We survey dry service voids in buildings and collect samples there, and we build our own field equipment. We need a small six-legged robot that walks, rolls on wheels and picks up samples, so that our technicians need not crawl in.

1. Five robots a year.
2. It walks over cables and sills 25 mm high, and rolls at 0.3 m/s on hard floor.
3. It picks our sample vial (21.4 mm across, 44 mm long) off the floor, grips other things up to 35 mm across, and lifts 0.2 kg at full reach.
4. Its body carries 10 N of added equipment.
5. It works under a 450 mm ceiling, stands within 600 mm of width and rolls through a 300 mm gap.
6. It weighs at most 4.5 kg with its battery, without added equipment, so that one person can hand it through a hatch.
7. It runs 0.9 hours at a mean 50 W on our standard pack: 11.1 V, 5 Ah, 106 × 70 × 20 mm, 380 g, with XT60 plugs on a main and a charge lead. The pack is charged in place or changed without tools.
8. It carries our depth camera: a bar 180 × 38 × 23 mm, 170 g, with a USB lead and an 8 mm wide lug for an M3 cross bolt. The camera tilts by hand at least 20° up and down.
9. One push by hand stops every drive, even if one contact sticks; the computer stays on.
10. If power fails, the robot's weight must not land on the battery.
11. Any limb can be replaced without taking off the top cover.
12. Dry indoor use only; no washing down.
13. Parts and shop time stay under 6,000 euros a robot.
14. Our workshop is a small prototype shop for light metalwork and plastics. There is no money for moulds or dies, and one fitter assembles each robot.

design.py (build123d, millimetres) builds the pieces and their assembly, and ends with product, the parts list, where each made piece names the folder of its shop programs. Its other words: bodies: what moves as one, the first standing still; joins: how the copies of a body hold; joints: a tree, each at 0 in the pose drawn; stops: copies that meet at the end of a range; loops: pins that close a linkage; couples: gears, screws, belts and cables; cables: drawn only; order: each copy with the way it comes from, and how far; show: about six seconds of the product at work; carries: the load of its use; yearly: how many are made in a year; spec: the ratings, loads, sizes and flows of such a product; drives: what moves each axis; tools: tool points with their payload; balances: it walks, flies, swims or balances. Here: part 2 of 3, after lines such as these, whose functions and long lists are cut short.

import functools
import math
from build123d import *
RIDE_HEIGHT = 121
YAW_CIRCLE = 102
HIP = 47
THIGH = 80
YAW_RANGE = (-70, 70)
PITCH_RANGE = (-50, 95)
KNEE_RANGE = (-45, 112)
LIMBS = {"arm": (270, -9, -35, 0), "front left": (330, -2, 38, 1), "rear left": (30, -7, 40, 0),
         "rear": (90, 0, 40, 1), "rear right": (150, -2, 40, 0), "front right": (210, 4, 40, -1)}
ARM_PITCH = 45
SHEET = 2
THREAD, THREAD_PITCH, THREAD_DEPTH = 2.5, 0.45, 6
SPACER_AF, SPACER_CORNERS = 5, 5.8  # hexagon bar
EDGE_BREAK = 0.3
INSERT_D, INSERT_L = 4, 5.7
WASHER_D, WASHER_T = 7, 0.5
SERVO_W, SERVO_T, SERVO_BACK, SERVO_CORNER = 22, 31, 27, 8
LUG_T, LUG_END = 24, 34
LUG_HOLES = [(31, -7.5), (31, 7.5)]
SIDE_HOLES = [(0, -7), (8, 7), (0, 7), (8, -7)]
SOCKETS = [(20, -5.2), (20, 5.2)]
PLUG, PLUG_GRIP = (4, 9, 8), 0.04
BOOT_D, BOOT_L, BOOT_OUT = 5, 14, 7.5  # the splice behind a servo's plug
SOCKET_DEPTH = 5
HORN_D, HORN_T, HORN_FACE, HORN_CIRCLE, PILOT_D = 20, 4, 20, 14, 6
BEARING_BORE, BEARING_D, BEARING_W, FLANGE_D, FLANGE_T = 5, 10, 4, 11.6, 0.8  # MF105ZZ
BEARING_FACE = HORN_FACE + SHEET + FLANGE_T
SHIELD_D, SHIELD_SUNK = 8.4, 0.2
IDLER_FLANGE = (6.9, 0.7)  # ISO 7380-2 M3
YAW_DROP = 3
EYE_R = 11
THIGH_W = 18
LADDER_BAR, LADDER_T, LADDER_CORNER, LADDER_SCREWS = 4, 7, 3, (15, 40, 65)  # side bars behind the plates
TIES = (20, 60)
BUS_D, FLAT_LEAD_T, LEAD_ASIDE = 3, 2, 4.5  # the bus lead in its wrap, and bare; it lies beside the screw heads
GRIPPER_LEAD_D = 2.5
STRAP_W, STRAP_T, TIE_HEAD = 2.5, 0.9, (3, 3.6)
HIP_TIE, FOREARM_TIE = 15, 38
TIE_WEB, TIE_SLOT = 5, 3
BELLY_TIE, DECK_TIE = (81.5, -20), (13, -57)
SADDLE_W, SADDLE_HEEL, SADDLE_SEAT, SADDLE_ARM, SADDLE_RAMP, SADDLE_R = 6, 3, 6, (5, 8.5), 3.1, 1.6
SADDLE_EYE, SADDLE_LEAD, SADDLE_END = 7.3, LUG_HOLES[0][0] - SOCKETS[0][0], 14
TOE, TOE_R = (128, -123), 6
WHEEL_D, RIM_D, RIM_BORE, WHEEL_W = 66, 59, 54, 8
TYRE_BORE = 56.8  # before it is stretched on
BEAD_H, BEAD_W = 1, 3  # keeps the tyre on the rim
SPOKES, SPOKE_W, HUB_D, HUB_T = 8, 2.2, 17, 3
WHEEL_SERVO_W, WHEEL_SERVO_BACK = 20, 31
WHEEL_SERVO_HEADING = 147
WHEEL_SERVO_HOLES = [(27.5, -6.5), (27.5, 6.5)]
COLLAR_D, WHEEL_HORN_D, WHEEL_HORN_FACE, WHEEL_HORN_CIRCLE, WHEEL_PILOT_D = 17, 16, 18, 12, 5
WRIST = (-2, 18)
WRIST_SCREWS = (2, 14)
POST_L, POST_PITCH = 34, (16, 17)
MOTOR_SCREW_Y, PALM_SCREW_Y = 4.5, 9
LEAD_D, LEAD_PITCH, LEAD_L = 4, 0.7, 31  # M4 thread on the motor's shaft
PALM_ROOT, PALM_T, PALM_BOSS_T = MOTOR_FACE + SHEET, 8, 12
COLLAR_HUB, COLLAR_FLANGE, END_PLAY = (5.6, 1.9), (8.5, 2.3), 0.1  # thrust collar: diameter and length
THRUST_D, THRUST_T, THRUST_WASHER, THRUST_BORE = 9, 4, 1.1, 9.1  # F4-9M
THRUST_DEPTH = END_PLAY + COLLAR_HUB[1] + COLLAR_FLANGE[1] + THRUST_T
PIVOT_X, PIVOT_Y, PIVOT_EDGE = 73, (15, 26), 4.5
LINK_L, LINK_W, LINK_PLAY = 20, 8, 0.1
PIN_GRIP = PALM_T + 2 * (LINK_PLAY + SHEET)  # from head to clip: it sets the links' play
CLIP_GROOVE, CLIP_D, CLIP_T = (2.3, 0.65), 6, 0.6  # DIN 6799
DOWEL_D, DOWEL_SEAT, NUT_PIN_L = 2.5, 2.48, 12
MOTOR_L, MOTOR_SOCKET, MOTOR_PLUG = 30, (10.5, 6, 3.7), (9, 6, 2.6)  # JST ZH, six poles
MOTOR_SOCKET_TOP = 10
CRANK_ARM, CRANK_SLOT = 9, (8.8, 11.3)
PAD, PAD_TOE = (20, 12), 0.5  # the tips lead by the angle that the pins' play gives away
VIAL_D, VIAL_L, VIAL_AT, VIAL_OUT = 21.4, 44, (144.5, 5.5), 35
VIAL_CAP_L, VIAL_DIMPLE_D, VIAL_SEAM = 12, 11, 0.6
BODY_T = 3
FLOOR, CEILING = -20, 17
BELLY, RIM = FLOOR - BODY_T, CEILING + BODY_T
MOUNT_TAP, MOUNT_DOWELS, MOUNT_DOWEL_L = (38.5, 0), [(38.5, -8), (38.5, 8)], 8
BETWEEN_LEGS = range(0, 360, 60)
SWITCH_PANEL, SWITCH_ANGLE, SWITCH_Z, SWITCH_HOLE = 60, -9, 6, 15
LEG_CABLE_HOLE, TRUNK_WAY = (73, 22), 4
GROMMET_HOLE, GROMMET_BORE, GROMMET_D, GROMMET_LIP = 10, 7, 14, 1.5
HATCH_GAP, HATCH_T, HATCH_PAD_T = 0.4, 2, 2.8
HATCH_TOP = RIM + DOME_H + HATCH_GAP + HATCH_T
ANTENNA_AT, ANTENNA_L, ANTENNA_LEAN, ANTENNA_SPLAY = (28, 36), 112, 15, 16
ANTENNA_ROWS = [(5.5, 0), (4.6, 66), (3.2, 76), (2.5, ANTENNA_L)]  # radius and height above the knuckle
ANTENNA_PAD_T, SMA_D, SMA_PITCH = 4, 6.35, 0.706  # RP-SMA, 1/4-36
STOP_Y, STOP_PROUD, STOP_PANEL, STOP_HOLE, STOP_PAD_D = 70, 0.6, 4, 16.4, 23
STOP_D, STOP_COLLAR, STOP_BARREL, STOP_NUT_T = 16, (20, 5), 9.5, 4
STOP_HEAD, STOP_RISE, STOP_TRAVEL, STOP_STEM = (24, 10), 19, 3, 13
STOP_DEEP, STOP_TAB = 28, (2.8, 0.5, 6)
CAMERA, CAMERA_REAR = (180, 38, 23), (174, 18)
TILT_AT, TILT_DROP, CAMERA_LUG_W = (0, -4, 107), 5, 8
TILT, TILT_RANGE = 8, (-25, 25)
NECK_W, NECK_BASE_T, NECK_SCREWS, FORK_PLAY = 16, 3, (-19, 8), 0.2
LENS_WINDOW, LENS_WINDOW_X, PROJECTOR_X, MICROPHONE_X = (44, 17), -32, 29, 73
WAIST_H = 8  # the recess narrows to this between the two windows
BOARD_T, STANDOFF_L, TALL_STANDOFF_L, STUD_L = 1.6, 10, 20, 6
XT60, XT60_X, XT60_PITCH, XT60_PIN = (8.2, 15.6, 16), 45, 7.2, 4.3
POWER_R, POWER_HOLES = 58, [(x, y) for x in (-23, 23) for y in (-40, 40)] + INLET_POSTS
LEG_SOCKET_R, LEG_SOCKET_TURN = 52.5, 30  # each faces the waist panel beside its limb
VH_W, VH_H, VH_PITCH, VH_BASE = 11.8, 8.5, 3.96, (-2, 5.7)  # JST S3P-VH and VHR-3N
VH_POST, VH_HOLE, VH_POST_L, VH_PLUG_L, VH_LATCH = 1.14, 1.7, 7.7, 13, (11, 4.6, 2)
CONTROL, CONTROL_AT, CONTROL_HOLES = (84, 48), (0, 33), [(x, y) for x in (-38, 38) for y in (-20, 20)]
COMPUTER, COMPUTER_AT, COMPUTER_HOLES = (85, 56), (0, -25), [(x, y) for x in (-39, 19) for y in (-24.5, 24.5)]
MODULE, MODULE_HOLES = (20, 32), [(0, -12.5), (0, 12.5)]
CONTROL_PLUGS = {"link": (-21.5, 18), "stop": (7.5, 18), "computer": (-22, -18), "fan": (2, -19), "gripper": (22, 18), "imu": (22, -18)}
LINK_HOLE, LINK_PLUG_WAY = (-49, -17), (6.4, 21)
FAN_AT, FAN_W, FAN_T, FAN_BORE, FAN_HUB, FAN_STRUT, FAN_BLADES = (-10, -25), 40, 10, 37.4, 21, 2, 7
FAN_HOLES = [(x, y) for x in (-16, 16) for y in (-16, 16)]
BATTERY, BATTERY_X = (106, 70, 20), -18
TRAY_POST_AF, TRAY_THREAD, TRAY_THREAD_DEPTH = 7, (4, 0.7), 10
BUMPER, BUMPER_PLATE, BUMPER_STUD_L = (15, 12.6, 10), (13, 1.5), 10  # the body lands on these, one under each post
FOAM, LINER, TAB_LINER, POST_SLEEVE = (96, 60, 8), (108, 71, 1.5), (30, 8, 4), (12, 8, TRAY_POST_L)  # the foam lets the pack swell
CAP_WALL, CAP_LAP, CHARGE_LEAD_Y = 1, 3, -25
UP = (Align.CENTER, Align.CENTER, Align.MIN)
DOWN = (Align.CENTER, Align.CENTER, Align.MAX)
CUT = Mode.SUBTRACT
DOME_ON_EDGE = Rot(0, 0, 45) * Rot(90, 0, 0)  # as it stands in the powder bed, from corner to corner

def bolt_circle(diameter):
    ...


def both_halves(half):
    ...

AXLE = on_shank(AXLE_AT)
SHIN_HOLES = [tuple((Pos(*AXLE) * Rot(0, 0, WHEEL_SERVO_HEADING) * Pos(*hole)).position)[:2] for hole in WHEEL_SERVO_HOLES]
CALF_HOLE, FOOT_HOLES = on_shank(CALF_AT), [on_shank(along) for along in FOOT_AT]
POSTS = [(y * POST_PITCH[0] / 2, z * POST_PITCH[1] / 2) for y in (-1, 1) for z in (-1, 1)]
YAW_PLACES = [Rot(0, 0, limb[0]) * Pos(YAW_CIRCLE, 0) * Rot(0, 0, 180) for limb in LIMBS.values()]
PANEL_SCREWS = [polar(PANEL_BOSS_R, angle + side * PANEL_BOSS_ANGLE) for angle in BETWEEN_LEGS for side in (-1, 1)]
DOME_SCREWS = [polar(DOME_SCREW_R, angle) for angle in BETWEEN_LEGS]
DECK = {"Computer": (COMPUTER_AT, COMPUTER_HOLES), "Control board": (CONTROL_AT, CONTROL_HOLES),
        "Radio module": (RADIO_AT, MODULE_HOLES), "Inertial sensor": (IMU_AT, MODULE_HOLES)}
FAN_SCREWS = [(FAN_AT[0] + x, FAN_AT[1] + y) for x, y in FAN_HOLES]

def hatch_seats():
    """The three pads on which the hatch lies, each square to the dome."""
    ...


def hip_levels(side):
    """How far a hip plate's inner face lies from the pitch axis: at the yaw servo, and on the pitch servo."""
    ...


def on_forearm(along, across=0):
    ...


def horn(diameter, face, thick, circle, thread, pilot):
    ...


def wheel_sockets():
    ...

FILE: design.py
def make_wheel_servo_case():
    with BuildPart() as case:
        with BuildSketch():
            with Locations((WHEEL_SERVO_BACK, 0)):
                RectangleRounded(WHEEL_SERVO_BACK + WHEEL_SERVO_W / 2, WHEEL_SERVO_W, 2, align=(Align.MAX, Align.CENTER))
        extrude(amount=LUG_T / 2, both=True)
        Cylinder(COLLAR_D / 2, LUG_T / 2 + SHEET, align=UP)
        with Locations((0, 0, 1.5)):
            Cylinder(4.03, LUG_T, align=UP, mode=CUT)
        with Locations(Pos(0, 0, LUG_T / 2), Rot(180, 0, 0) * Pos(0, 0, LUG_T / 2)), Locations(*WHEEL_SERVO_HOLES):
            Cylinder(THREAD / 2, THREAD_DEPTH, align=DOWN, mode=CUT)
        with Locations(*wheel_sockets()):
            Box(*PLUG[:2], SOCKET_DEPTH, align=UP, mode=CUT)
            with Locations((PLUG[0] / 2, 0)):
                Box(1.6, 3, SOCKET_DEPTH, align=UP, mode=CUT)
    return case.part


def make_wheel_servo_horn():
    return horn(WHEEL_HORN_D, WHEEL_HORN_FACE, 3.5, WHEEL_HORN_CIRCLE, 2, WHEEL_PILOT_D)


def make_bus_plug():
    with BuildPart() as plug:
        with Locations((0, 0, SOCKET_DEPTH)):
            Box(PLUG[0] + PLUG_GRIP, PLUG[1] + PLUG_GRIP, PLUG[2], align=DOWN)
            with Locations((PLUG[0] / 2, 0)):
                Box(1.4, 2.8, PLUG[2], align=DOWN)  # key
    return plug.part


def make_bus_tap():
    """The limb's trunk is spliced in the boot; the plug's contacts carry only its own servo's current."""
    with BuildPart() as tap:
        add(make_bus_plug())
        Box(PLUG[0] - 1, PLUG[1] - 1, BOOT_OUT, align=DOWN)
        with Locations((0, 0, -BOOT_OUT)):
            Cylinder(BOOT_D / 2, BOOT_L, rotation=(90, 0, 0))
    return tap.part


def make_trunk_socket():
    """Its origin lies on the board, amid its pins; the plug comes from +x."""
    with BuildPart() as socket:
        with BuildSketch(Plane.YZ.offset(VH_BASE[0])):
            Rectangle(VH_W, VH_H, align=(Align.CENTER, Align.MIN))
        extrude(amount=VH_BASE[1] - VH_BASE[0])
        with BuildSketch(Plane.YZ.offset(VH_BASE[1])):
            with Locations((0, VH_H / 2)), GridLocations(VH_PITCH, 0, 3, 1):
                Rectangle(VH_POST, VH_POST)
        extrude(amount=VH_POST_L)
    return socket.part


def make_trunk_plug():
    with BuildPart() as plug:
        with Locations((VH_BASE[1] + VH_PLUG_L / 2, 0)):
            Box(VH_PLUG_L, VH_W, VH_H, align=UP)
            with Locations((0, 0, VH_H)):
                Box(*VH_LATCH, align=UP)
        with BuildSketch(Plane.YZ.offset(VH_BASE[1])):
            with Locations((0, VH_H / 2)), GridLocations(VH_PITCH, 0, 3, 1):
                Rectangle(VH_POST - PLUG_GRIP, VH_POST - PLUG_GRIP)
        extrude(amount=VH_POST_L + 1, mode=CUT)
    return plug.part


def make_thrust_shaft_washer():
    with BuildPart() as washer:
        Cylinder(THRUST_D / 2 - 0.1, THRUST_WASHER, align=UP)
        Cylinder(THRUST_D / 2 - 0.3, THRUST_T - THRUST_WASHER, align=UP)  # with the balls in their cage
        Hole(LEAD_D / 2)
    return washer.part


def make_thrust_housing_washer():
    with BuildPart() as washer:
        with Locations((0, 0, THRUST_T)):
            Cylinder(THRUST_D / 2, THRUST_WASHER, align=DOWN)
        Hole(LEAD_D / 2 + 0.1)
    return washer.part


def make_pin_clip():
    with BuildPart() as clip:
        with BuildSketch():
            Circle(CLIP_D / 2)
            Circle(CLIP_GROOVE[0] / 2, mode=CUT)
            Rectangle(CLIP_D, 0.85 * CLIP_GROOVE[0], align=(Align.MIN, Align.CENTER), mode=CUT)
        extrude(amount=CLIP_T)
    return clip.part


def make_bearing_inner_ring():
    with BuildPart() as ring:
        Cylinder(3.45, BEARING_W, align=DOWN)
        Hole(BEARING_BORE / 2)
    return ring.part


def make_bearing_outer_ring():
    with BuildPart() as ring:
        Cylinder(BEARING_D / 2, BEARING_W, align=DOWN)
        chamfer(ring.edges().sort_by(Axis.Z)[0], EDGE_BREAK)
        Cylinder(FLANGE_D / 2, FLANGE_T, align=DOWN)
        Hole(3.5)
        with Locations(Pos(), Pos(0, 0, SHIELD_SUNK - BEARING_W)):
            Cylinder(SHIELD_D / 2, SHIELD_SUNK, align=DOWN, mode=CUT)
    return ring.part


def make_tyre():
    with BuildPart() as tyre:
        Cylinder(WHEEL_D / 2, WHEEL_W, align=UP)
        fillet(tyre.edges().filter_by(GeomType.CIRCLE), 2)
        Hole(TYRE_BORE / 2)
        with Locations((0, 0, WHEEL_W / 2)):
            Cylinder(TYRE_BORE / 2 + BEAD_H, BEAD_W, mode=CUT)
    return tyre.part


def motor_socket():
    return Pos(0, MOTOR_SOCKET_TOP, MOTOR_SOCKET[2] / 2 - MOTOR_L)


def make_gripper_motor():
    with BuildPart() as motor:
        Cylinder(6, 24, align=DOWN)
        Box(12, 10, 24, align=DOWN, mode=Mode.INTERSECT)
        Box(12, 10, 9, align=DOWN)  # gearbox
        Cylinder(3.8, MOTOR_L, align=DOWN)
        with Locations((0, 0, -MOTOR_L)):
            Box(12, 10, 1.2, align=DOWN)  # encoder board, with its socket
            with Locations((0, MOTOR_SOCKET_TOP)):
                Box(MOTOR_SOCKET[0], MOTOR_SOCKET_TOP, 1.2, align=(Align.CENTER, Align.MAX, Align.MAX))
                Box(*MOTOR_SOCKET, align=(Align.CENTER, Align.MAX, Align.MIN))
        with Locations(motor_socket()):
            Box(*MOTOR_PLUG, mode=CUT)
        Cylinder(LEAD_D / 2 + 0.03, 6, align=DOWN, mode=CUT)
        with GridLocations(2 * MOTOR_SCREW_Y, 0, 2, 1):
            Cylinder(0.8, 3, align=DOWN, mode=CUT)
    return motor.part


def make_motor_plug():
    with BuildPart() as plug:
        Box(MOTOR_PLUG[0] + PLUG_GRIP, MOTOR_PLUG[1], MOTOR_PLUG[2] + PLUG_GRIP)
    return plug.part


def make_lead_screw():
    with BuildPart() as screw:
        Cylinder(LEAD_D / 2, LEAD_L, align=UP)
        chamfer(screw.edges().sort_by(Axis.Z)[-1], 0.5)
        Cylinder(LEAD_D / 2, 5.9, align=DOWN)
    return screw.part


def camera_front():
    return Plane.XZ.offset(CAMERA[1] / 2 + TILT_AT[1]).location * Pos(0, TILT_DROP + CAMERA[2] / 2)


def make_depth_camera():
    """Its origin is the tilt axis."""
    lens_end = LENS_WINDOW_X + (LENS_WINDOW[0] - LENS_WINDOW[1]) / 2
    with BuildSketch() as waist:
        with BuildLine():
            ends = [(lens_end, LENS_WINDOW[1] / 2), (PROJECTOR_X, LENS_WINDOW[1] / 2)]
            ThreePointArc(ends[0], ((lens_end + PROJECTOR_X) / 2, WAIST_H / 2), ends[1])
            Polyline(ends[1], (PROJECTOR_X, 0), (lens_end, 0), ends[0])
        make_face()
        mirror(about=Plane.XZ)
    with BuildPart() as camera:
        with BuildSketch(Plane(camera_front())):
            SlotOverall(CAMERA[0], CAMERA[2])
        with BuildSketch(Plane(camera_front() * Pos(0, (CAMERA_REAR[1] - CAMERA[2]) / 2, -CAMERA[1]))):
            SlotOverall(*CAMERA_REAR)
        loft(ruled=True)
        fillet(camera.faces().sort_by(Axis.Y)[-1].edges(), 4)
        fillet(camera.faces().sort_by(Axis.Y)[0].edges(), 1)
        with BuildSketch(Plane(camera_front())):
            add(waist.sketch)
        extrude(amount=-0.5, mode=CUT)
        with BuildSketch(Plane(camera_front())):
            SlotOverall(CAMERA[0] - 3, CAMERA[2] - 3)  # seam of the front panel
            SlotOverall(CAMERA[0] - 4, CAMERA[2] - 4, mode=CUT)
            with Locations((LENS_WINDOW_X, 0)):
                SlotOverall(*LENS_WINDOW)
            with Locations((PROJECTOR_X, 0)):
                Circle(LENS_WINDOW[1] / 2)
            with GridLocations(2 * MICROPHONE_X, 0, 2, 1):
                Circle(2.5)
        extrude(amount=-1, mode=CUT)
        with BuildSketch(Plane.YZ):
            Circle(TILT_DROP - 0.5)
            Rectangle(2 * TILT_DROP - 1, TILT_DROP + 1, align=(Align.CENTER, Align.MIN))
            Circle(1.55, mode=CUT)
        extrude(amount=CAMERA_LUG_W / 2, both=True)
    return camera.part


def make_lens_window():
    with BuildPart() as window:
        with BuildSketch():
            SlotOverall(LENS_WINDOW[0] - 0.1, LENS_WINDOW[1] - 0.1)
        extrude(amount=-1)
        with GridLocations(LENS_WINDOW[0] - LENS_WINDOW[1], 0, 2, 1):
            Cylinder(4, 0.6, mode=CUT)
    return window.part


def make_projector_window():
    with BuildPart() as window:
        Cylinder(LENS_WINDOW[1] / 2 - 0.05, 1, align=DOWN)
    return window.part


def make_antenna():
    with BuildPart() as rod:
        with BuildSketch(Plane.XZ):
            Polygon((0, 0), *ANTENNA_ROWS, (0, ANTENNA_L), align=None)
        revolve(axis=Axis.Z)
        fillet(rod.edges().sort_by(Axis.Z)[-1], 2)
    with BuildPart() as antenna:
        Cylinder(5.5, 12, align=UP)
        with Locations((0, 0, 12)):
            Sphere(5.8)
            add(rod.part, rotation=(-ANTENNA_LEAN, 0, 0))
        Cylinder(SMA_D / 2, 6, align=UP, mode=CUT)
    return antenna.part


def make_antenna_socket():
    with BuildPart() as socket:
        with BuildSketch():
            RegularPolygon(4, 6, major_radius=False)
        extrude(amount=-2)
        Cylinder(SMA_D / 2, 11, align=UP)
        Cylinder(2, 8, align=DOWN)
    return socket.part


def hex_nut(flats, thick, thread):
    with BuildPart() as nut:
        with BuildSketch():
            RegularPolygon(flats / 2, 6, major_radius=False)
        extrude(amount=thick)
        Hole(thread / 2)
    return nut.part


def make_antenna_nut():
    return hex_nut(8, 2, SMA_D)


def make_tilt_nut():
    with BuildPart() as nut:
        add(hex_nut(5.5, 2.4, 3))
        Cylinder(2.5, 4, align=UP)
        Hole(1.5)
    return nut.part


def make_tilt_washer():
    with BuildPart() as washer:
        Cylinder(WASHER_D / 2, WASHER_T, align=UP)
        Hole(1.6)
    return washer.part


def make_ferrite():
    with BuildPart() as ferrite:
        Box(28, 13, 13)
        fillet(ferrite.edges().filter_by(Axis.X), 3)
        Cylinder(1.8, 28, rotation=(0, 90, 0), mode=CUT)
    return ferrite.part


def make_computer():
    with BuildPart() as computer:
        with BuildSketch():
            RectangleRounded(*COMPUTER, 3)
            with Locations(*COMPUTER_HOLES):
                Circle(1.35, mode=CUT)
        extrude(amount=BOARD_T)
        with Locations((0, 0, BOARD_T)):
            with Locations((35, 0)), GridLocations(0, 18.5, 1, 3):
                Box(19, 15, 15, align=UP)  # USB and Ethernet sockets
                with Locations((9.5, 0, 7.5)):
                    Box(2, 12.5, 11, mode=CUT)
            with Locations((-10, 24.5)):
                Box(50, 5, 8.5, align=UP)  # pin header
            with Locations((-12, 2)):
                Box(36, 30, 3, align=UP)
                with GridLocations(3.5, 0, 11, 1):
                    Box(1, 30, 12, align=UP)  # heat sink
    return computer.part


def make_fan_frame():
    """The air comes in at z = 0."""
    with BuildPart() as frame:
        with BuildSketch():
            RectangleRounded(FAN_W, FAN_W, 3.4)
            Circle(FAN_BORE / 2, mode=CUT)
            with Locations(*FAN_HOLES):
                Circle(1.75, mode=CUT)
        extrude(amount=FAN_T)
        with BuildSketch(Plane.XY.offset(FAN_T)):
            Circle(FAN_HUB / 2)
            with PolarLocations((FAN_HUB + FAN_BORE) / 4, 3):
                Rectangle((FAN_BORE - FAN_HUB) / 2 + 1.5, 3.8)
        extrude(amount=-FAN_STRUT)
    return frame.part


def make_fan_rotor():
    high = FAN_T - FAN_STRUT - 0.9
    with BuildPart() as rotor:
        with Locations((0, 0, high / 2 + 0.5)):
            Cylinder(FAN_HUB / 2, high)
            with PolarLocations((FAN_HUB + FAN_BORE) / 4 - 1.2, FAN_BLADES):
                Box((FAN_BORE - FAN_HUB) / 2, 8, 0.8, rotation=(40, 0, 0))  # flat blades
    return rotor.part


def make_standoff(length, flats=SPACER_AF, thread=THREAD, pitch=THREAD_PITCH, depth=5):
    """Male and female; it stands on z = 0 with its stud below."""
    with BuildPart() as standoff:
        Cylinder(0.59 * flats, length, align=UP)
        chamfer(standoff.edges().filter_by(GeomType.CIRCLE), 0.08 * flats)
        with BuildSketch():
            RegularPolygon(flats / 2, 6, major_radius=False, rotation=30)
        extrude(amount=length, mode=Mode.INTERSECT)
        with Locations((0, 0, length)):
            Hole(thread / 2, depth)
        Cylinder(thread / 2 - 0.65 * pitch, 1.5 * pitch, align=DOWN)  # undercut
        with Locations((0, 0, -STUD_L)):
            Cylinder(thread / 2, STUD_L - 1.5 * pitch, align=UP)
        chamfer(standoff.edges().group_by(Axis.Z)[0], 0.6 * pitch)
    return standoff.part


def make_bumper_stud():
    with BuildPart() as stud:
        Cylinder(TRAY_THREAD[0] / 2, BUMPER_STUD_L, align=UP)
        chamfer(stud.edges().sort_by(Axis.Z)[-1], 0.4)
        Cylinder(BUMPER_PLATE[0] / 2, BUMPER_PLATE[1], align=DOWN)
    return stud.part


def make_bumper():
    with BuildPart() as bumper:
        Cone(BUMPER[1] / 2, BUMPER[0] / 2, BUMPER[2], align=DOWN)
        fillet(bumper.edges().sort_by(Axis.Z)[0], 0.9)
        Cylinder(BUMPER_PLATE[0] / 2, BUMPER_PLATE[1], align=DOWN, mode=CUT)
    return bumper.part


def module(chip):
    with BuildPart() as unit:
        Box(*MODULE, BOARD_T, align=UP)
        Box(*chip, align=UP)
        with Locations(*MODULE_HOLES):
            Hole(1.35)
    return unit.part


def make_radio_module():
    return module((17, 17, 5))


def make_inertial_sensor():
    return module((12, 12, 5))


def make_battery():
    with BuildPart() as battery:
        Box(*BATTERY, align=UP)
        fillet(battery.edges(), 2.5)
    return battery.part


def xt60_outline(inset):
    with BuildSketch() as outline:
        Rectangle(XT60[0] - 2 * inset, XT60[1] - 2 * inset)
        chamfer(outline.vertices().group_by(Axis.Y)[-1], 2.4 - inset / 2)
    return outline.sketch


def make_battery_inlet():
    with BuildPart() as inlet:
        extrude(xt60_outline(0), amount=-XT60[2])
        extrude(Pos(0, 0, -XT60[2]) * xt60_outline(0.8), amount=XT60[2] / 2, mode=CUT)
        with GridLocations(0, XT60_PITCH, 1, 2):
            Cylinder(XT60_PIN / 2, 3, align=UP)
    return inlet.part


def make_battery_plug():
    with BuildPart() as plug:
        extrude(xt60_outline(0), amount=-XT60[2])
        extrude(xt60_outline(0.8 - PLUG_GRIP / 2), amount=XT60[2] / 2 - 0.5)
    return plug.part


def make_charge_cap():
    with BuildPart() as cap:
        extrude(Pos(0, 0, -CAP_LAP) * xt60_outline(-CAP_WALL), amount=CAP_LAP + CAP_WALL)
        extrude(xt60_outline(0.8 - CAP_WALL), amount=XT60[2] / 2 + CAP_WALL)
        add(make_battery_plug(), mode=CUT)
    return cap.part


def make_switch_body():
    radius = SWITCH_HOLE / 2 - 0.15
    with BuildPart() as switch:
        Cylinder(8.3, 1.5, align=UP)
        fillet(switch.edges().sort_by(Axis.Z)[-1], 0.7)
        Cylinder(radius, 12, align=DOWN)
        with BuildSketch(Plane.XZ):
            Polygon((radius - 1, -0.8), (radius - 1, -11), (radius - 0.2, -11), (radius + 0.7, -2.4), (radius + 0.7, -1.8), (radius, -1.8), align=None)
            mirror(about=Plane.YZ)
        extrude(amount=1.2, both=True)  # sprung wings
        Cylinder(6, 8, mode=CUT)
        with Locations((0, 0, -12)), GridLocations(0, 5, 1, 2):
            Box(2.8, 0.6, 6, align=DOWN)
    return switch.part


def make_switch_rocker():
    with BuildPart() as rocker:
        Cylinder(5.95, 8)
        with Locations(Pos(0, 0, 2.6) * Rot(10, 0, 0)):
            Box(14, 14, 5, align=UP, mode=CUT)
    return rocker.part


def make_stop_button_body():
    with BuildPart() as body:
        Cylinder(STOP_COLLAR[0] / 2, STOP_COLLAR[1], align=UP)
        fillet(body.edges().sort_by(Axis.Z)[-1], 1.2)
        Cylinder(STOP_D / 2, STOP_BARREL, align=DOWN)
        Cylinder(STOP_STEM / 2 + 0.05, STOP_COLLAR[1], align=UP, mode=CUT)
        Cylinder(STOP_STEM / 2 + 0.05, STOP_TRAVEL, align=DOWN, mode=CUT)
    return body.part


def make_stop_button_head():
    with BuildPart() as head:
        with Locations((0, 0, STOP_RISE)):
            Cylinder(STOP_HEAD[0] / 2, STOP_HEAD[1], align=DOWN)
        fillet(head.edges().sort_by(Axis.Z)[-1], STOP_HEAD[1] / 2)
        fillet(head.edges().sort_by(Axis.Z)[0], 1.5)
        Cylinder(STOP_STEM / 2, STOP_RISE, align=UP)
    return head.part


def make_stop_button_nut():
    with BuildPart() as nut:
        with BuildSketch():
            Circle(STOP_COLLAR[0] / 2)
            with PolarLocations(STOP_COLLAR[0] / 2, 12):
                Circle(1, mode=CUT)
        extrude(amount=-STOP_NUT_T)
        Hole(STOP_D / 2)
    return nut.part


def make_stop_button_contacts():
    with BuildPart() as contacts:
        with BuildSketch(Plane.XY.offset(-STOP_BARREL)):
            RectangleRounded(STOP_COLLAR[0], STOP_COLLAR[0], 2)
        extrude(amount=-6)
        with Locations((0, 0, -STOP_DEEP)):
            with GridLocations(8.8, 0, 2, 1):
                Box(8.5, 17.8, STOP_DEEP - STOP_BARREL, align=UP)
            with GridLocations(8.8, 13.3, 2, 2):
                Box(*STOP_TAB, align=DOWN)
    return contacts.part


def closed_tie(corners, head):
    """A strap drawn tight round these corners."""
    with BuildSketch() as bundle:
        Polygon(*corners, align=None)
    with BuildPart() as tie:
        with BuildSketch():
            offset(bundle.sketch, STRAP_T)
            with Locations(head):
                Rectangle(*TIE_HEAD)
            add(bundle.sketch, mode=CUT)
        extrude(amount=STRAP_W / 2, both=True)
    return tie.part


def make_cable_tie():
    """Closed round a thigh plate, the ladder's bar behind it and the lead that lies on it."""
    half = THIGH_W / 2
    bar, lead = [(side * LADDER_T / 2, -LADDER_BAR) for side in (-1, 1)], [(LEAD_ASIDE + side * BUS_D / 2, SHEET + BUS_D) for side in (1, -1)]
    return closed_tie([*bar, (half, 0), (half, SHEET), *lead, (-half, SHEET), (-half, 0)], (half + 2 * STRAP_T, SHEET / 2))


def web_tie(width, thick, leads, head):
    """Closed round a web and the leads (wide, high) on the middle of its face."""
    return closed_tie(both_halves([(width / 2, -thick), (width / 2, 0), (leads[0] / 2, leads[1])]), head)


def make_strip_tie():
    return web_tie(2 * EYE_R, SHEET, (GRIPPER_LEAD_D, GRIPPER_LEAD_D), (EYE_R + 2 * STRAP_T, -SHEET / 2))


def make_plate_tie():
    return web_tie(TIE_WEB, BODY_T, (GRIPPER_LEAD_D, GRIPPER_LEAD_D), (-TIE_WEB / 2 - STRAP_T, GRIPPER_LEAD_D))


def make_saddle_tie():
    reach = SADDLE_END - SADDLE_LEAD
    return web_tie(2 * reach + 0.4, SADDLE_ARM[1] - SADDLE_ARM[0], (BUS_D + FLAT_LEAD_T, BUS_D), (-reach - 2 * STRAP_T, 2))


def make_grommet():
    with BuildPart() as grommet:
        with Locations((0, 0, BODY_T), Rot(180, 0, 0)):
            Cylinder(GROMMET_D / 2, GROMMET_LIP, align=UP)
        fillet([grommet.edges().sort_by(Axis.Z)[end] for end in (0, -1)], 1)
        Cylinder(GROMMET_HOLE / 2, BODY_T, align=UP)
        Hole(GROMMET_BORE / 2)
    return grommet.part


def make_post_sleeve():
    with BuildPart() as sleeve:
        Cylinder(POST_SLEEVE[0] / 2, POST_SLEEVE[2], align=UP)
        Hole(POST_SLEEVE[1] / 2)
    return sleeve.part


def make_vial():
    with BuildPart() as vial:
        Cylinder(VIAL_D / 2, VIAL_L)
        fillet(vial.edges().filter_by(GeomType.CIRCLE), 1.5)
        with Locations((0, 0, VIAL_L / 2)):
            Hole(VIAL_DIMPLE_D / 2, VIAL_SEAM)
        with BuildSketch(Plane.XY.offset(VIAL_L / 2 - VIAL_CAP_L)):
            Circle(VIAL_D)
            Circle(VIAL_D / 2 - VIAL_SEAM, mode=CUT)
        extrude(amount=VIAL_SEAM, mode=CUT)
    return vial.part


def make_insert(diameter=INSERT_D, thread=3):
    with BuildPart() as insert:
        Cylinder(diameter / 2, INSERT_L, align=DOWN)
        Hole(thread / 2)
    return insert.part


def make_dowel(length):
    with BuildPart() as pin:
        Cylinder(DOWEL_D / 2, length, align=UP)
        chamfer(pin.edges().filter_by(GeomType.CIRCLE), DOWEL_D / 10)
    return pin.part


def make_button_screw(thread, length):
    head, high, key = {2.5: (4.7, 1.4, 1.5), 2.9: (5.5, 2.4, 2), 3: (5.7, 1.65, 2)}[thread]
    with BuildPart() as screw:
        with BuildSketch(Plane.XZ):
            with BuildLine():
                rim = Polyline((head / 4, high), (0, high), (0, -length), (thread / 2, -length), (thread / 2, 0), (head / 2, 0), (head / 2, high / 6))
                RadiusArc(rim @ 1, rim @ 0, -head / 2)
            make_face()
        revolve(axis=Axis.Z)
        with BuildSketch(Plane.XY.offset(high)):
            RegularPolygon(key / 2, 6, major_radius=False)
        extrude(amount=-1, mode=CUT)
    return screw.part


def make_idler_screw():
    with BuildPart() as screw:
        Cylinder(IDLER_FLANGE[0] / 2, IDLER_FLANGE[1], align=UP)
        Hole(1.5)
        add(make_button_screw(3, 6))
    return screw.part


def make_cap_screw(thread, length):
    head, key = {1.6: (3, 1.5), 2: (3.8, 1.5), 3: (5.5, 2.5)}[thread]
    with BuildPart() as screw:
        Cylinder(head / 2, thread, align=UP)
        Cylinder(thread / 2, length, align=DOWN)
        with BuildSketch(Plane.XY.offset(thread)):
            RegularPolygon(key / 2, 6, major_radius=False)
        extrude(amount=-0.55 * thread, mode=CUT)
    return screw.part


# ---------------------------------------------------------------- where the copies stand, and how they go together
X, Y, Z = Vector(1, 0, 0), Vector(0, 1, 0), Vector(0, 0, 1)
BODY = Pos(0, 0, RIDE_HEIGHT)
FRAME_SCREW, IDLER_SCREW, SHELL_SCREW = "Screw M2.5x6, thread lock", "Flanged screw M3x6, thread lock", "Screw M3x8, thread lock"
MOUNT_SCREW, LUG_SCREW, FAN_SCREW = "Screw M2.5x10, thread lock", "Screw M2.5x12, thread lock", "Screw M3x16, thread lock"
WRIST_BOLT, WHEEL_SCREW, MOTOR_SCREW = "Screw M2.5x25, thread lock", "Screw M2x6, thread lock", "Screw M1.6x4, thread lock"
BUMPER_STUD = "Bumper stud, thread lock"
places, bodies = {}, {"body": []}
joins, joints, drives, loops, cables, order = [], [], [], [], [], []


def point(frame, *at):
    return [round(v, 3) for v in (frame * Pos(*at)).position]


def way(frame, direction):
    return [round(v, 6) for v in (frame * Pos(Vector(direction).normalized())).position - frame.position]


def facing(frame, at, normal):
    return frame * Plane(at, z_dir=normal).location


def upright(frame, y):
    """The place of a plate that stands in a limb's plane and reaches from y toward -y."""
    return frame * Pos(0, y, 0) * Rot(90, 0, 0)


def place(piece, body, *spots):
    """Sets copies of a piece on a body, and gives their names."""
    first = len(places.setdefault(piece, []))
    places[piece] += spots
    names = [f"{piece}-{first + k + 1}" for k in range(len(spots))]
    bodies.setdefault(body, []).extend(names)
    return names


def put(names, frame, direction, travel=30):
    return {"put": names, "from": way(frame, direction), "travel": travel}


def group(name, steps, frame, direction, travel):
    return [{"group": name, "steps": steps}, put(["@" + name], frame, direction, travel)]


def screws(piece, body, frame, spots, normal, travel=12):
    return put(place(piece, body, *[facing(frame, at, normal) for at in spots]), frame, normal, travel)


def side_screws(body, frame, holes, y):
    return screws(FRAME_SCREW, body, frame, [(x, y, z) for x, z in holes], Y * y)


def hinge(name, on, moves, frame, axis, limits=None, now=0):
    joints.append({"name": name, "type": "hinge", "on": on, "moves": moves, "at": point(frame, 0, 0, 0), "axis": way(frame, axis)})
    if limits:
        joints[-1]["range"] = [round(limit - now, 1) for limit in limits]


def cable(diameter, finish, *stations):
    """Each station: body, frame, point, heading."""
    cables.append({"d": diameter, "finish": finish, "through": [[body, point(frame, *at), way(frame, to)] for body, frame, at, to in stations]})


def standing_pitch(droop, reach=TOE, radius=TOE_R):
    """The thigh's angle at which the toe (or the wheel) stands on the floor."""
    knee = radius - (Rot(0, 0, -droop) * Pos(*reach)).position.Y
    return math.degrees(math.asin((knee - RIDE_HEIGHT) / THIGH))


def limb_pose(name):
    _, yaw, droop, _ = LIMBS[name]
    pitch = ARM_PITCH if name == "arm" else standing_pitch(droop)
    return yaw, pitch, pitch + droop


def limb_frames(name):
    yaw, pitch, bend = limb_pose(name)
    root = BODY * Rot(0, 0, LIMBS[name][0]) * Pos(YAW_CIRCLE, 0, 0)
    hip = root * Rot(0, 0, yaw)
    thigh = hip * Pos(HIP, 0, 0) * Rot(0, -pitch, 0)
    return root, hip, thigh, thigh * Pos(THIGH, 0, 0) * Rot(0, bend, 0)


def servo_frames(name):
    root, hip, _, shank = limb_frames(name)
    return root * Pos(0, 0, -YAW_DROP) * Rot(0, 0, 180), hip * Pos(HIP, 0, 0) * Rot(-90, 0, 180), shank * Rot(-90, 0, 0)


def servo(joint, case_body, case_frame, horn_body, horn_frame):
    unit = place("Servo case", case_body, case_frame) + place("Servo horn", horn_body, horn_frame)
    drives.append({"joint": joint, "by": unit, "rated": 1.6, "peak": 4.7, "speed": 285, "brake": False})
    return unit


def idlers(name, plate, plate_body, cases, frame, direction):
    """The flanged bearings opposite the horns: pressed into the loose plate on an anvil, then slid onto the servos' stubs
    and screwed against their shoulders. cases: (body, frame) of each servo."""
    pressing, screwing = [{"put": plate}], []
    for case_body, case_frame in cases:
        seat = facing(case_frame, (0, 0, -BEARING_FACE), -Z)
        rings = place("Bearing inner ring", case_body, seat) + place("Bearing outer ring", plate_body, seat)
        joins.append([rings[1], *plate, "press"])
        pressing.append(put(rings, seat, Z, 10))
        screwing.append(put(place(IDLER_SCREW, case_body, seat), seat, Z, 12))
    return group(name, pressing, frame, direction, 30) + screwing


def plug_in(piece, body, unit, socket):
    names = place(piece, body, socket)
    joins.append([*names, unit[0], "press"])  # a friction lock that lets go by hand
    return put(names, socket, -Z, 10)


def servo_sockets(name):
    """The socket in use on the yaw, pitch and knee servo."""
    return [case * Pos(*SOCKETS[1], -SERVO_T / 2) for case in servo_frames(name)]


def boot_end(body, socket, end, aside=0, inward=0, heading=Y):
    """Where the trunk meets one end (-1 or 1) of a tap."""
    return body, socket, (aside, end * BOOT_L / 2, inward - BOOT_OUT), heading


def tie_seat(frame, at, normal, along):
    """A place on a face where a lead is tied down: y stands on the face, z runs along the lead."""
    return frame * Plane(at, x_dir=normal.cross(along), z_dir=along).location


def tie_down(piece, body, seat, host):
    names = place(piece, body, seat)
    joins.append([*names, host, "tie"])
    return {"put": names, "in_place": "tied"}


def under_tie(body, seat, diameter, aside=0, heading=Z):
    return body, seat, (aside, diameter / 2, 0), heading


def saddle(body, case, level, screw):
    """A lead saddle on the lug hole beside a servo's tap: its steps, its name and the seat of its tie."""
    foot = case * Plane((*LUG_HOLES[0], -level), x_dir=-X, z_dir=-Y).location
    names = place("Lead saddle", body, foot)
    return [put(names, foot, Y), screws(screw, body, foot, [(0, SADDLE_SEAT, 0)], Y, 15)], names[0], foot * Pos(SADDLE_LEAD, SADDLE_ARM[1])


def build_shank(name, knee_servo):
    body, frame, side = name + " shank", limb_frames(name)[3], LIMBS[name][3]
    half, holes = LUG_T / 2, [*SHIN_HOLES, CALF_HOLE]
    plates = {s: place("Shank axle plate" if s == side else "Shank plate", body, upright(frame, s * half + SHEET * (s > 0))) for s in (-1, 1)}
    foot, tip = place("Foot", body, upright(frame, 0)), place("Foot tip", body, upright(frame, TOE_R) * Pos(*TOE))
    joins.append([*tip, *foot, "glue"])
    seats = [facing(frame, (x, s * half, z), Y * s) for s in (-1, 1) for x, z in FOOT_HOLES]
    steps = [{"put": plates[-1]}, put(knee_servo, frame, Y, 40), side_screws(body, frame, LUG_HOLES[:1], -half - SHEET)]
    for hole in holes[2 * abs(side):]:
        steps += [put(place("Shank spacer", body, upright(frame, half) * Pos(*hole)), frame, Y), side_screws(body, frame, [hole], -half - SHEET)]
    if side:
        axle = upright(frame, 0) * Pos(*AXLE) * Rot(0, 0, WHEEL_SERVO_HEADING) * Rot(180 * (side > 0), 0, 0)
        unit = place("Wheel servo case", body, axle) + place("Wheel servo horn", name + " wheel", axle)
        steps += [put(unit, frame, Y, 40), side_screws(body, frame, SHIN_HOLES, -half - SHEET)]
    steps += [*group(name + " foot", [{"put": foot}, *inserts(foot, seats, "Foot insert", body)], frame, Y, 30),
              side_screws(body, frame, FOOT_HOLES, -half - SHEET), put(tip, frame, Y), put(plates[1], frame, Y),
              side_screws(body, frame, LUG_HOLES + holes + FOOT_HOLES, half + SHEET)]
    if side:
        hub, socket = axle * Pos(0, 0, WHEEL_HORN_FACE), axle * wheel_sockets()[side < 0]
        wheel, tyre = place("Wheel", name + " wheel", hub), place("Tyre", name + " wheel", hub)
        joins.append([*tyre, *wheel, "press"])  # stretched over the bead
        steps += [put(wheel, hub, Z), screws(WHEEL_SCREW, name + " wheel", hub, [(x, y, HUB_T) for x, y in bolt_circle(WHEEL_HORN_CIRCLE)], Z),
                  put(tyre, hub, Z), plug_in("Bus plug", body, unit, socket)]
        hinge(name + " wheel", body, name + " wheel", frame * Pos(AXLE[0], side * WHEEL_HORN_FACE, AXLE[1]), Y)
        drives.append({"joint": name + " wheel", "by": unit, "rated": 0.25, "peak": 0.76, "speed": 620, "brake": False})
        cable(FLAT_LEAD_T, "black rubber", boot_end(body, servo_sockets(name)[2], 1), (body, frame, (27, -22, -23), (3, 0.6, -1.8)),
              (body, frame, (46, -12, -34), (1.4, 3, -1.2)), (body, socket, (0, 0, SOCKET_DEPTH - PLUG[2]), Z))
    return steps


def build_finger(hand, sign):
    """A parallelogram and its jaw. The upper links bring their pins; clips close the stack, so it comes apart again."""
    side, level = GRIPPER * Rot(180 * (sign < 0), 0, 0), PALM_T / 2 + LINK_PLAY + SHEET / 2
    jaw = place("Jaw", hand + " jaw", side)
    pad = place("Jaw pad", hand + " jaw", side * Pos(VIAL_AT[0], 0, -PAD[1] / 2))
    joins.append([*pad, *jaw, "glue"])
    steps, below, clips = [], [], []
    for piece, link, y in (("Gripper crank", hand + " crank", PIVOT_Y[0]), ("Gripper link", hand + " link", PIVOT_Y[1])):
        lower, upper = place(piece, link, *[side * Pos(PIVOT_X, y, sign * z - SHEET / 2) for z in (-level, level)])
        heads = [GRIPPER * Pos(PIVOT_X + x, sign * y, PIN_GRIP / 2) for x in (0, LINK_L)]
        pins = place("Link pin", link, *heads)
        clips += place("Pin clip", link, *[head * Pos(0, 0, -PIN_GRIP - CLIP_T) for head in heads])
        below.append(lower)
        joins.extend([pin, upper, "press"] for pin in pins)
        joins.extend([clip, pin, "snap"] for clip, pin in zip(clips[-2:], pins))
        hinge(link, "arm shank", link, side * Pos(PIVOT_X, y, 0), Z)
        steps += group(link, [{"put": [upper]}, put(pins, GRIPPER, Z)], GRIPPER, Z, 30)
    hinge(hand + " jaw", hand + " crank", hand + " jaw", side * Pos(PIVOT_X + LINK_L, PIVOT_Y[0], 0), Z)
    loops.append({"between": [hand + " link", hand + " jaw"], "at": point(side, PIVOT_X + LINK_L, PIVOT_Y[1], 0), "axis": way(side, Z)})
    loops.append({"between": [hand + " crank", "drive nut"], "type": "slot", "at": point(side, PIVOT_X, PIVOT_Y[0] - CRANK_ARM, 0),
                  "axis": way(side, Z), "along": way(side, Y)})
    return steps + [put(jaw, GRIPPER, -Z), put(pad, side, -Y, 5), put(below, GRIPPER, -Z), put(clips, GRIPPER, -X, 6)]

def build_forearm(knee_servo):
    body, frame, half = "arm shank", limb_frames("arm")[3], LUG_T / 2
    motor = place("Gripper motor", body, MOTOR) + place("Lead screw", "lead screw", MOTOR)
    collar = place("Thrust collar", "lead screw", MOTOR * Pos(0, 0, SHEET + END_PLAY))
    joins.append([*collar, motor[1], "glue"])  # retaining compound, with the shaft in the middle of its end float
    race = MOTOR * Pos(0, 0, SHEET + THRUST_DEPTH - THRUST_T)
    bearing = place("Thrust shaft washer", "lead screw", race) + place("Thrust housing washer", body, race)
    nut = place("Drive nut", "drive nut", GRIPPER * Pos(PIVOT_X, 0, 0))
    nut_pins = place("Nut pin", "drive nut", *[GRIPPER * Pos(PIVOT_X, s * (PIVOT_Y[0] - CRANK_ARM), -NUT_PIN_L / 2) for s in (1, -1)])
    joins.extend([pin, *nut, "press"] for pin in nut_pins)
    steps = [{"put": place("Motor plate", body, MOTOR)}, put(motor, MOTOR, -Z, 40),
             screws(MOTOR_SCREW, body, MOTOR, [(s * MOTOR_SCREW_Y, 0, SHEET) for s in (-1, 1)], Z),
             put(collar, MOTOR, Z, 40), put(bearing, MOTOR, Z, 40), put(place("Palm", body, GRIPPER), MOTOR, Z, 40),
             screws(FRAME_SCREW, body, MOTOR, [(s * PALM_SCREW_Y, 0, 0) for s in (-1, 1)], -Z)]
    for post in POSTS:
        steps += [put(place("Gripper post", body, MOTOR * Pos(*post, -POST_L) * Rot(0, 0, 30)), MOTOR, -Z, 40), screws(FRAME_SCREW, body, MOTOR, [(*post, SHEET)], Z)]
    steps += [put(place("Wrist block", body, GRIPPER), MOTOR, -Z), screws(WRIST_BOLT, body, GRIPPER, [(WRIST[0], *post) for post in POSTS], -X, 30),
              *group("nut", [{"put": nut}, put(nut_pins, GRIPPER, Z, 15)], MOTOR, Z, 20)]
    joints.append({"name": "grip", "type": "slide", "on": body, "moves": "drive nut", "at": point(GRIPPER, PIVOT_X, 0, 0),
                   "axis": way(GRIPPER, X), "range": GRIP_RANGE, "after": {"vial": VIAL_OUT}})
    hinge("lead screw", body, "lead screw", MOTOR, Z)
    drives.append({"joint": "grip", "by": motor, "rated": 45, "peak": 140, "speed": 6, "brake": False})
    steps += build_finger("left", 1) + build_finger("right", -1)
    plug = place("Motor plug", body, MOTOR * motor_socket())
    joins.append([*plug, motor[0], "press"])  # a friction lock that lets go by hand
    holes = LUG_HOLES + [on_forearm(along) for along in WRIST_SCREWS]
    return steps + [put(plug, MOTOR, Y, 10), put(place("Forearm plate", body, upright(frame, -half)), frame, -Y),
                    side_screws(body, frame, holes[2:], -half - SHEET), put(knee_servo, frame, Y, 40), side_screws(body, frame, LUG_HOLES[:1], -half - SHEET),
                    put(place("Forearm plate", body, upright(frame, half + SHEET)), frame, Y), side_screws(body, frame, holes, half + SHEET)]


def build_limb(name):
    """A limb is built and wired from its tip to its yaw servo, and then slid into its mount; two screws from below hold it.
    The free end of its trunk is laid into the lower plate's slot and plugged in through the open waist."""
    root, hip, thigh, shank = limb_frames(name)
    yaw_case, pitch_case, knee_case = servo_frames(name)
    hip_body, thigh_body, shank_body = (f"{name} {link}" for link in ("hip", "thigh", "shank"))
    yaw, pitch, bend = limb_pose(name)
    hinge(name + " yaw", "body", hip_body, root, Z, YAW_RANGE, yaw)
    hinge(name + " pitch", hip_body, thigh_body, thigh, -Y, PITCH_RANGE, pitch)
    hinge(name + " knee", thigh_body, shank_body, shank, Y, KNEE_RANGE, bend)
    yaw_servo = servo(name + " yaw", "body", yaw_case, hip_body, hip * Pos(0, 0, -YAW_DROP))
    pitch_servo = servo(name + " pitch", hip_body, pitch_case, thigh_body, thigh * Rot(-90, 0, 0))
    knee_servo = servo(name + " knee", shank_body, knee_case, thigh_body, thigh * Pos(THIGH, 0, 0) * Rot(-90, 0, 0))
    steps = build_forearm(knee_servo) if name == "arm" else build_shank(name, knee_servo)

    outside, bar_holes, sockets = HORN_FACE + SHEET, [(x, 0) for x in LADDER_SCREWS], servo_sockets(name)
    idler_plate = place("Thigh idler plate", thigh_body, upright(thigh, -HORN_FACE))
    horn_plate = place("Thigh horn plate", thigh_body, upright(thigh, outside))
    steps += [put(horn_plate, thigh, Y),
              side_screws(thigh_body, thigh, [(THIGH + x, z) for x, z in bolt_circle(HORN_CIRCLE)], outside),
              put(pitch_servo, thigh, -Y), side_screws(thigh_body, thigh, bolt_circle(HORN_CIRCLE), outside),
              put(place("Thigh ladder", thigh_body, thigh), thigh, Z, 30), side_screws(thigh_body, thigh, bar_holes, outside),
              *idlers(name + " thigh idler", idler_plate, thigh_body, [(shank_body, knee_case), (hip_body, pitch_case)], thigh, -Y),
              side_screws(thigh_body, thigh, bar_holes, -outside)]

    flank = SERVO_W / 2 + SHEET
    lower_plate = place("Lower hip plate", hip_body, hip * Rot(180, 0, 0))
    upper_plate = place("Upper hip plate", hip_body, hip)
    knee_steps, knee_saddle, knee_seat = saddle(shank_body, knee_case, LUG_T / 2 + SHEET, LUG_SCREW)
    pitch_steps, pitch_saddle, pitch_seat = saddle(hip_body, pitch_case, LUG_T / 2, MOUNT_SCREW)
    belly_seat = tie_seat(root, (BELLY_TIE[0] - YAW_CIRCLE, BELLY_TIE[1], BELLY), -Z, Y)
    hip_seat = tie_seat(hip, (HIP_TIE, 0, -outside - YAW_DROP), -Z, X)
    thigh_seats = [tie_seat(thigh, (x, -HORN_FACE, 0), -Y, X) for x in TIES]
    steps += [put(upper_plate, hip, Z, 8),
              screws(FRAME_SCREW, hip_body, hip, [(HIP - x, y, flank) for x, y in SIDE_HOLES], Z, 7),
              put(yaw_servo, hip, -Z),
              screws(FRAME_SCREW, hip_body, hip, [(x, y, outside - YAW_DROP) for x, y in bolt_circle(HORN_CIRCLE)], Z),
              *idlers(name + " hip idler", lower_plate, hip_body, [("body", yaw_case)], hip, -Z),
              screws(FRAME_SCREW, hip_body, hip, [(HIP - x, y, -flank) for x, y in SIDE_HOLES], -Z), *knee_steps, *pitch_steps,
              plug_in("Bus tap", hip_body, pitch_servo, sockets[1]), plug_in("Bus tap", shank_body, knee_servo, sockets[2]),
              tie_down("Saddle tie", shank_body, knee_seat, knee_saddle), *[tie_down("Cable tie", thigh_body, seat, *idler_plate) for seat in thigh_seats],
              tie_down("Saddle tie", hip_body, pitch_seat, pitch_saddle), tie_down("Strip tie", hip_body, hip_seat, *lower_plate)]
    if name == "arm":
        steps += wire_gripper(*upper_plate, *horn_plate)
    plug = place("Trunk plug", "body", leg_socket(name))
    joins.append([*plug, plug[0].replace("plug", "socket"), "press"])  # held by its contacts and its latch
    hole = LEG_CABLE_HOLE[0] - YAW_CIRCLE, LEG_CABLE_HOLE[1]
    order.extend([*group(name, steps, root, X, 60), screws(LUG_SCREW, "body", root, [(-x, y, SUNK) for x, y in LUG_HOLES], -Z, 15),
                  put(plug, leg_socket(name), X, 40), put(place("Grommet", "body", root * Pos(*hole, BELLY)), root, -Z, 10),
                  plug_in("Bus tap", "body", yaw_servo, sockets[0]), tie_down("Plate tie", "body", belly_seat, "Lower plate-1")])

    # One trunk runs from the power board through the taps of the three servos. Only its three loops move, each 65 long from tie to tie.
    cable(FLAT_LEAD_T, "black rubber", ("body", leg_socket(name), (VH_BASE[1] + VH_PLUG_L, 0, VH_H / 2), X),
          ("body", leg_socket(name), (27, -7, 2), (1, -7, -2)), ("body", root, (*hole, FLOOR + 2), -Z), ("body", root, (*hole, BELLY - 1), -Z),
          ("body", root, (-24, 16, BELLY - 9), (3, -4, 0)), boot_end("body", sockets[0], -1))
    cable(FLAT_LEAD_T, "black rubber", boot_end("body", sockets[0], 1), under_tie("body", belly_seat, GRIPPER_LEAD_D, heading=-Z),
          ("body", root, (-12, -31.5, -29), (0.85, -0.16, -0.5)), (hip_body, hip, (0, -24, -34.5), (0.45, 0.9, -0.1)),
          (hip_body, hip, (2, -11, -32), (0.12, 0.9, 0.4)), under_tie(hip_body, hip_seat, GRIPPER_LEAD_D),
          (hip_body, hip, (25, -12, -24), (0.15, -1, 0.45)), under_tie(hip_body, pitch_seat, FLAT_LEAD_T, -BUS_D / 2, -Z),
          boot_end(hip_body, sockets[1], -1, BUS_D / 2, 1))
    knee_loop = ([((-7.5, -29, 14), (0.3, -0.25, 0.9)), ((2, -30, 24.5), (0.9, 0.1, 0.35)), ((15, -27, 22), (0.7, 0.3, -0.65))] if name == "arm" else
                 [((-6.5, -26, 0), Z), ((-2.5, -25.5, 14), (0.6, 0, 0.8)), ((10, -24.5, 19), (1, 0.05, -0.15))])
    cable(BUS_D, BUS_FINISH, boot_end(hip_body, sockets[1], -1, -FLAT_LEAD_T / 2, 1, -Y), under_tie(hip_body, pitch_seat, BUS_D, FLAT_LEAD_T / 2),
          (hip_body, hip, (HIP - 9.5, -24, -19.5), (1, -0.2, -0.2)), (hip_body, hip, (HIP + 3, -27, -14.5), (0.6, -0.1, 0.8)),
          (thigh_body, thigh, (4, -27, -5), (0.7, 0.1, 0.7)), *[(thigh_body, seat, (LEAD_ASIDE, SHEET + BUS_D / 2, 0), Z) for seat in thigh_seats],
          *[(shank_body, shank, *station) for station in knee_loop], under_tie(shank_body, knee_seat, BUS_D, heading=-Z),
          boot_end(shank_body, sockets[2], -1, inward=-1))


def wire_gripper(hip_plate, horn_plate):
    """The gripper's lead loops over the yaw axis inside the front lobe, runs up the horn side of the arm, and arches over the wrist to the motor's plug."""
    root, hip, thigh, shank = limb_frames("arm")
    hip_seat = tie_seat(hip, (HIP_TIE, 0, hip_levels(1)[0] + SHEET), Z, X)
    thigh_seats = [tie_seat(thigh, (x, HORN_FACE, 0), Y, X) for x in TIES]
    forearm_seat = tie_seat(shank, (FOREARM_TIE, LUG_T / 2 + SHEET, 0), Y, X)
    cable(GRIPPER_LEAD_D, BUS_FINISH, ("body", BODY, control("gripper"), Z), ("body", BODY, (25, 39, 46), (0.3, -1, 0)), ("body", BODY, (29, 4, 35.5), (0, -1, -0.3)),
          ("body", BODY, (DECK_TIE[0], -38, 23), (0, -1, -0.15)), under_tie("body", DECK_SEAT, GRIPPER_LEAD_D),
          ("body", root, (-17, 6, 36), (1, -0.3, 0)), under_tie("arm hip", hip_seat, GRIPPER_LEAD_D),
          ("arm hip", hip, (31, 4, 19), (0.6, 1, -0.2)), ("arm hip", hip, (33, 23, 11), (0, 0.6, -1)), ("arm hip", hip, (44, 28, -2), (1, 0, -0.2)),
          *[("arm thigh", seat, (LEAD_ASIDE, SHEET + BUS_D / 2, 0), Z) for seat in thigh_seats],
          ("arm shank", shank, (7, 33, -2), (1, -0.1, 0.1)), ("arm shank", shank, (25, 20, 0), (1, -0.9, 0)), under_tie("arm shank", forearm_seat, GRIPPER_LEAD_D),
          ("arm shank", shank, (56, 17, 12), (0.6, -0.3, 1)), ("arm shank", GRIPPER, (4, -6, 30), (3, -1, 1.5)),
          ("arm shank", MOTOR * motor_socket(), (0, MOTOR_PLUG[1] / 2, 0), -Y))
    return [tie_down("Strip tie", "arm shank", forearm_seat, "Forearm plate-2"), *[tie_down("Cable tie", "arm thigh", seat, horn_plate) for seat in thigh_seats],
            tie_down("Strip tie", "arm hip", hip_seat, hip_plate)]


def leg_socket(name):
    return BODY * Rot(0, 0, LIMBS[name][0] + LEG_SOCKET_TURN) * Pos(LEG_SOCKET_R, 0, POWER_TOP)


def control(plug):
    return CONTROL_AT[0] + CONTROL_PLUGS[plug][0], CONTROL_AT[1] + CONTROL_PLUGS[plug][1], DECK_TOP


def standoffs(piece, holes, level):
    return put(place(piece, "body", *[BODY * Pos(*hole, level) for hole in holes]), BODY, Z)


def board_screws(holes, level):
    return screws(FRAME_SCREW, "body", BODY, [(*hole, level + BOARD_T) for hole in holes], Z, 15)


def build_chassis():
    """The waist panels go on last, from the side: a limb, its trunk or its fuse is changed with one panel off."""
    order.extend([{"put": place("Lower plate", "body", BODY * Pos(0, 0, BELLY))}, standoffs("Board standoff", POWER_HOLES, FLOOR)])
    for name, yaw in zip(LIMBS, YAW_PLACES):
        mount = place("Yaw mount", "body", limb_frames(name)[0] * Plane.YZ.location)
        dowels = place("Mount dowel", "body", *[BODY * yaw * Pos(*dowel, BELLY) for dowel in MOUNT_DOWELS])
        joins.extend([dowel, *mount, "press"] for dowel in dowels)
        order.extend([*group(name + " mount", [{"put": mount}, put(dowels, BODY, -Z, 10)], BODY, Z, 20),
                      screws(FRAME_SCREW, "body", BODY * yaw, [(*MOUNT_TAP, SUNK)], -Z)])
    board = place("Power board", "body", BODY * Pos(0, 0, POWER_LEVEL))
    inlet = place("Battery inlet", "body", BODY * Pos(XT60_X, 0, POWER_LEVEL))
    sockets = place("Trunk socket", "body", *[leg_socket(name) for name in LIMBS])
    joins.extend([part, *board, "solder"] for part in inlet + sockets)
    order.extend([*group("power", [{"put": board}, put(inlet, BODY, -Z), put(sockets, BODY, Z)], BODY, Z, 50), board_screws(POWER_HOLES, POWER_LEVEL),
                  put(place("Upper plate", "body", BODY * Pos(0, 0, CEILING)), BODY, Z),
                  put(place("Grommet", "body", BODY * Pos(*LINK_HOLE, CEILING)), BODY, Z, 10),
                  screws(MOUNT_SCREW, "body", BODY, [point(yaw, *hole, RIM) for yaw in YAW_PLACES for hole in LUG_HOLES], Z)])

    # The fan draws air in through the belly and over the power board, and blows it at the computer.
    spots = {name: [(at[0] + x, at[1] + y) for x, y in holes] for name, (at, holes) in DECK.items()}
    order.extend(standoffs("Tall standoff" if name == "Computer" else "Board standoff", holes, RIM) for name, holes in spots.items())
    order.extend([put(place("Fan frame", "body", FAN) + place("Fan rotor", "fan", FAN), BODY, Z),
                  screws(FAN_SCREW, "body", BODY, [(*hole, RIM + FAN_T) for hole in FAN_SCREWS], Z, 20)])
    hinge("fan", "body", "fan", FAN, Z)
    for name, (at, _) in DECK.items():
        level = RIM + (TALL_STANDOFF_L if name == "Computer" else STANDOFF_L)
        order.extend([put(place(name, "body", BODY * Pos(*at, level)), BODY, Z), board_screws(spots[name], level)])
    for name in LIMBS:
        build_limb(name)
    order.append(tie_down("Plate tie", "body", DECK_SEAT, "Upper plate-1"))
    switch = place("Main switch", "body", MAIN_SWITCH) + place("Main switch rocker", "body", MAIN_SWITCH)
    joins.append([switch[0], "Switch panel-1", "snap"])
    for angle in BETWEEN_LEGS:
        side = BODY * Rot(0, 0, angle)
        order.append(put(place("Switch panel" if angle == SWITCH_PANEL else "Waist panel", "body", side), side, X, 40))
    order.extend([screws("Panel screw", "body", BODY, [(*hole, BELLY) for hole in PANEL_SCREWS], -Z), put(switch, MAIN_SWITCH, Z, 25)])


def inserts(host, seats, piece="Insert", body="body"):
    names = place(piece, body, *seats)
    joins.extend([name, *host, "press"] for name in names)  # knurled, and set with heat
    return [put([name], seat, Z, 8) for name, seat in zip(names, seats)]


def build_shell():
    dome, hatch = place("Dome", "body", BODY * DOME_ON_EDGE.inverse()), place("Hatch", "body", BODY)
    seats = [BODY * seat for seat in hatch_seats()]
    button = place("Stop button body", "body", STOP_BUTTON) + place("Stop button head", "stop button", STOP_BUTTON)
    joints.append({"name": "stop button", "type": "slide", "on": "body", "moves": "stop button", "at": point(STOP_BUTTON, 0, 0, STOP_RISE),
                   "axis": way(STOP_BUTTON, -Z), "range": [0, STOP_TRAVEL]})
    order.extend(group("dome", [{"put": dome}, *inserts(dome, [facing(BODY, (*hole, RIM), -Z) for hole in DOME_SCREWS] + seats)], BODY, Z, 100))
    order.append(screws(SHELL_SCREW, "body", BODY, [(*hole, CEILING) for hole in DOME_SCREWS], -Z, 50))
    masts = [BODY * Pos(side * ANTENNA_AT[0], ANTENNA_AT[1], HATCH_TOP) * Rot(0, 0, -side * ANTENNA_SPLAY) for side in (-1, 1)]
    camera = (place("Depth camera", "camera", HEAD) + place("Lens window", "camera", HEAD * camera_front() * Pos(LENS_WINDOW_X, 0))
              + place("Projector window", "camera", HEAD * camera_front() * Pos(PROJECTOR_X, 0)))
    joins.extend([window, camera[0], "glue"] for window in camera[1:])  # they come fitted in the bought camera
    steps = [{"put": hatch}, *inserts(hatch, [BODY * Pos(0, y, HATCH_TOP) for y in NECK_SCREWS]),
             put(button, STOP_BUTTON, Z), put(place("Stop button nut", "body", STOP_BUTTON * Pos(0, 0, -STOP_PANEL)), STOP_BUTTON, -Z),
             put(place("Stop button contacts", "body", STOP_BUTTON), STOP_BUTTON, -Z),
             put(place("Antenna socket", "body", *[mast * Pos(0, 0, -ANTENNA_PAD_T) for mast in masts]), BODY, -Z),
             put(place("Antenna nut", "body", *masts), BODY, Z), put(place("Camera neck", "body", BODY), BODY, Z),
             screws(SHELL_SCREW, "body", BODY, [(0, y, HATCH_TOP + NECK_BASE_T) for y in NECK_SCREWS], Z), put(camera, BODY, Z),
             *[screws("Tilt washer", "body", BODY * Pos(*TILT_AT), [(side * NECK_W / 2, 0, 0)], X * side) for side in (-1, 1)],
             screws("Tilt bolt", "body", BODY * Pos(*TILT_AT), [(NECK_W / 2 + WASHER_T, 0, 0)], X, 25),
             screws("Tilt nut", "body", BODY * Pos(*TILT_AT), [(-NECK_W / 2 - WASHER_T, 0, 0)], -X)]
    order.extend(group("hatch", steps, BODY, Z, 40))
    order.extend(screws(SHELL_SCREW, "body", seat, [(0, 0, HATCH_PAD_T)], Z) for seat in seats)
    order.extend([put(place("Antenna", "body", *[mast * Pos(0, 0, 2) for mast in masts]), BODY, Z, 10), put(place("Ferrite", "body", FERRITE), BODY, Z)])
    hinge("camera tilt", "body", "camera", HEAD, -X, TILT_RANGE, TILT)
    joints[-1]["holds_by"] = ["Camera neck-1", "Depth camera-1"]
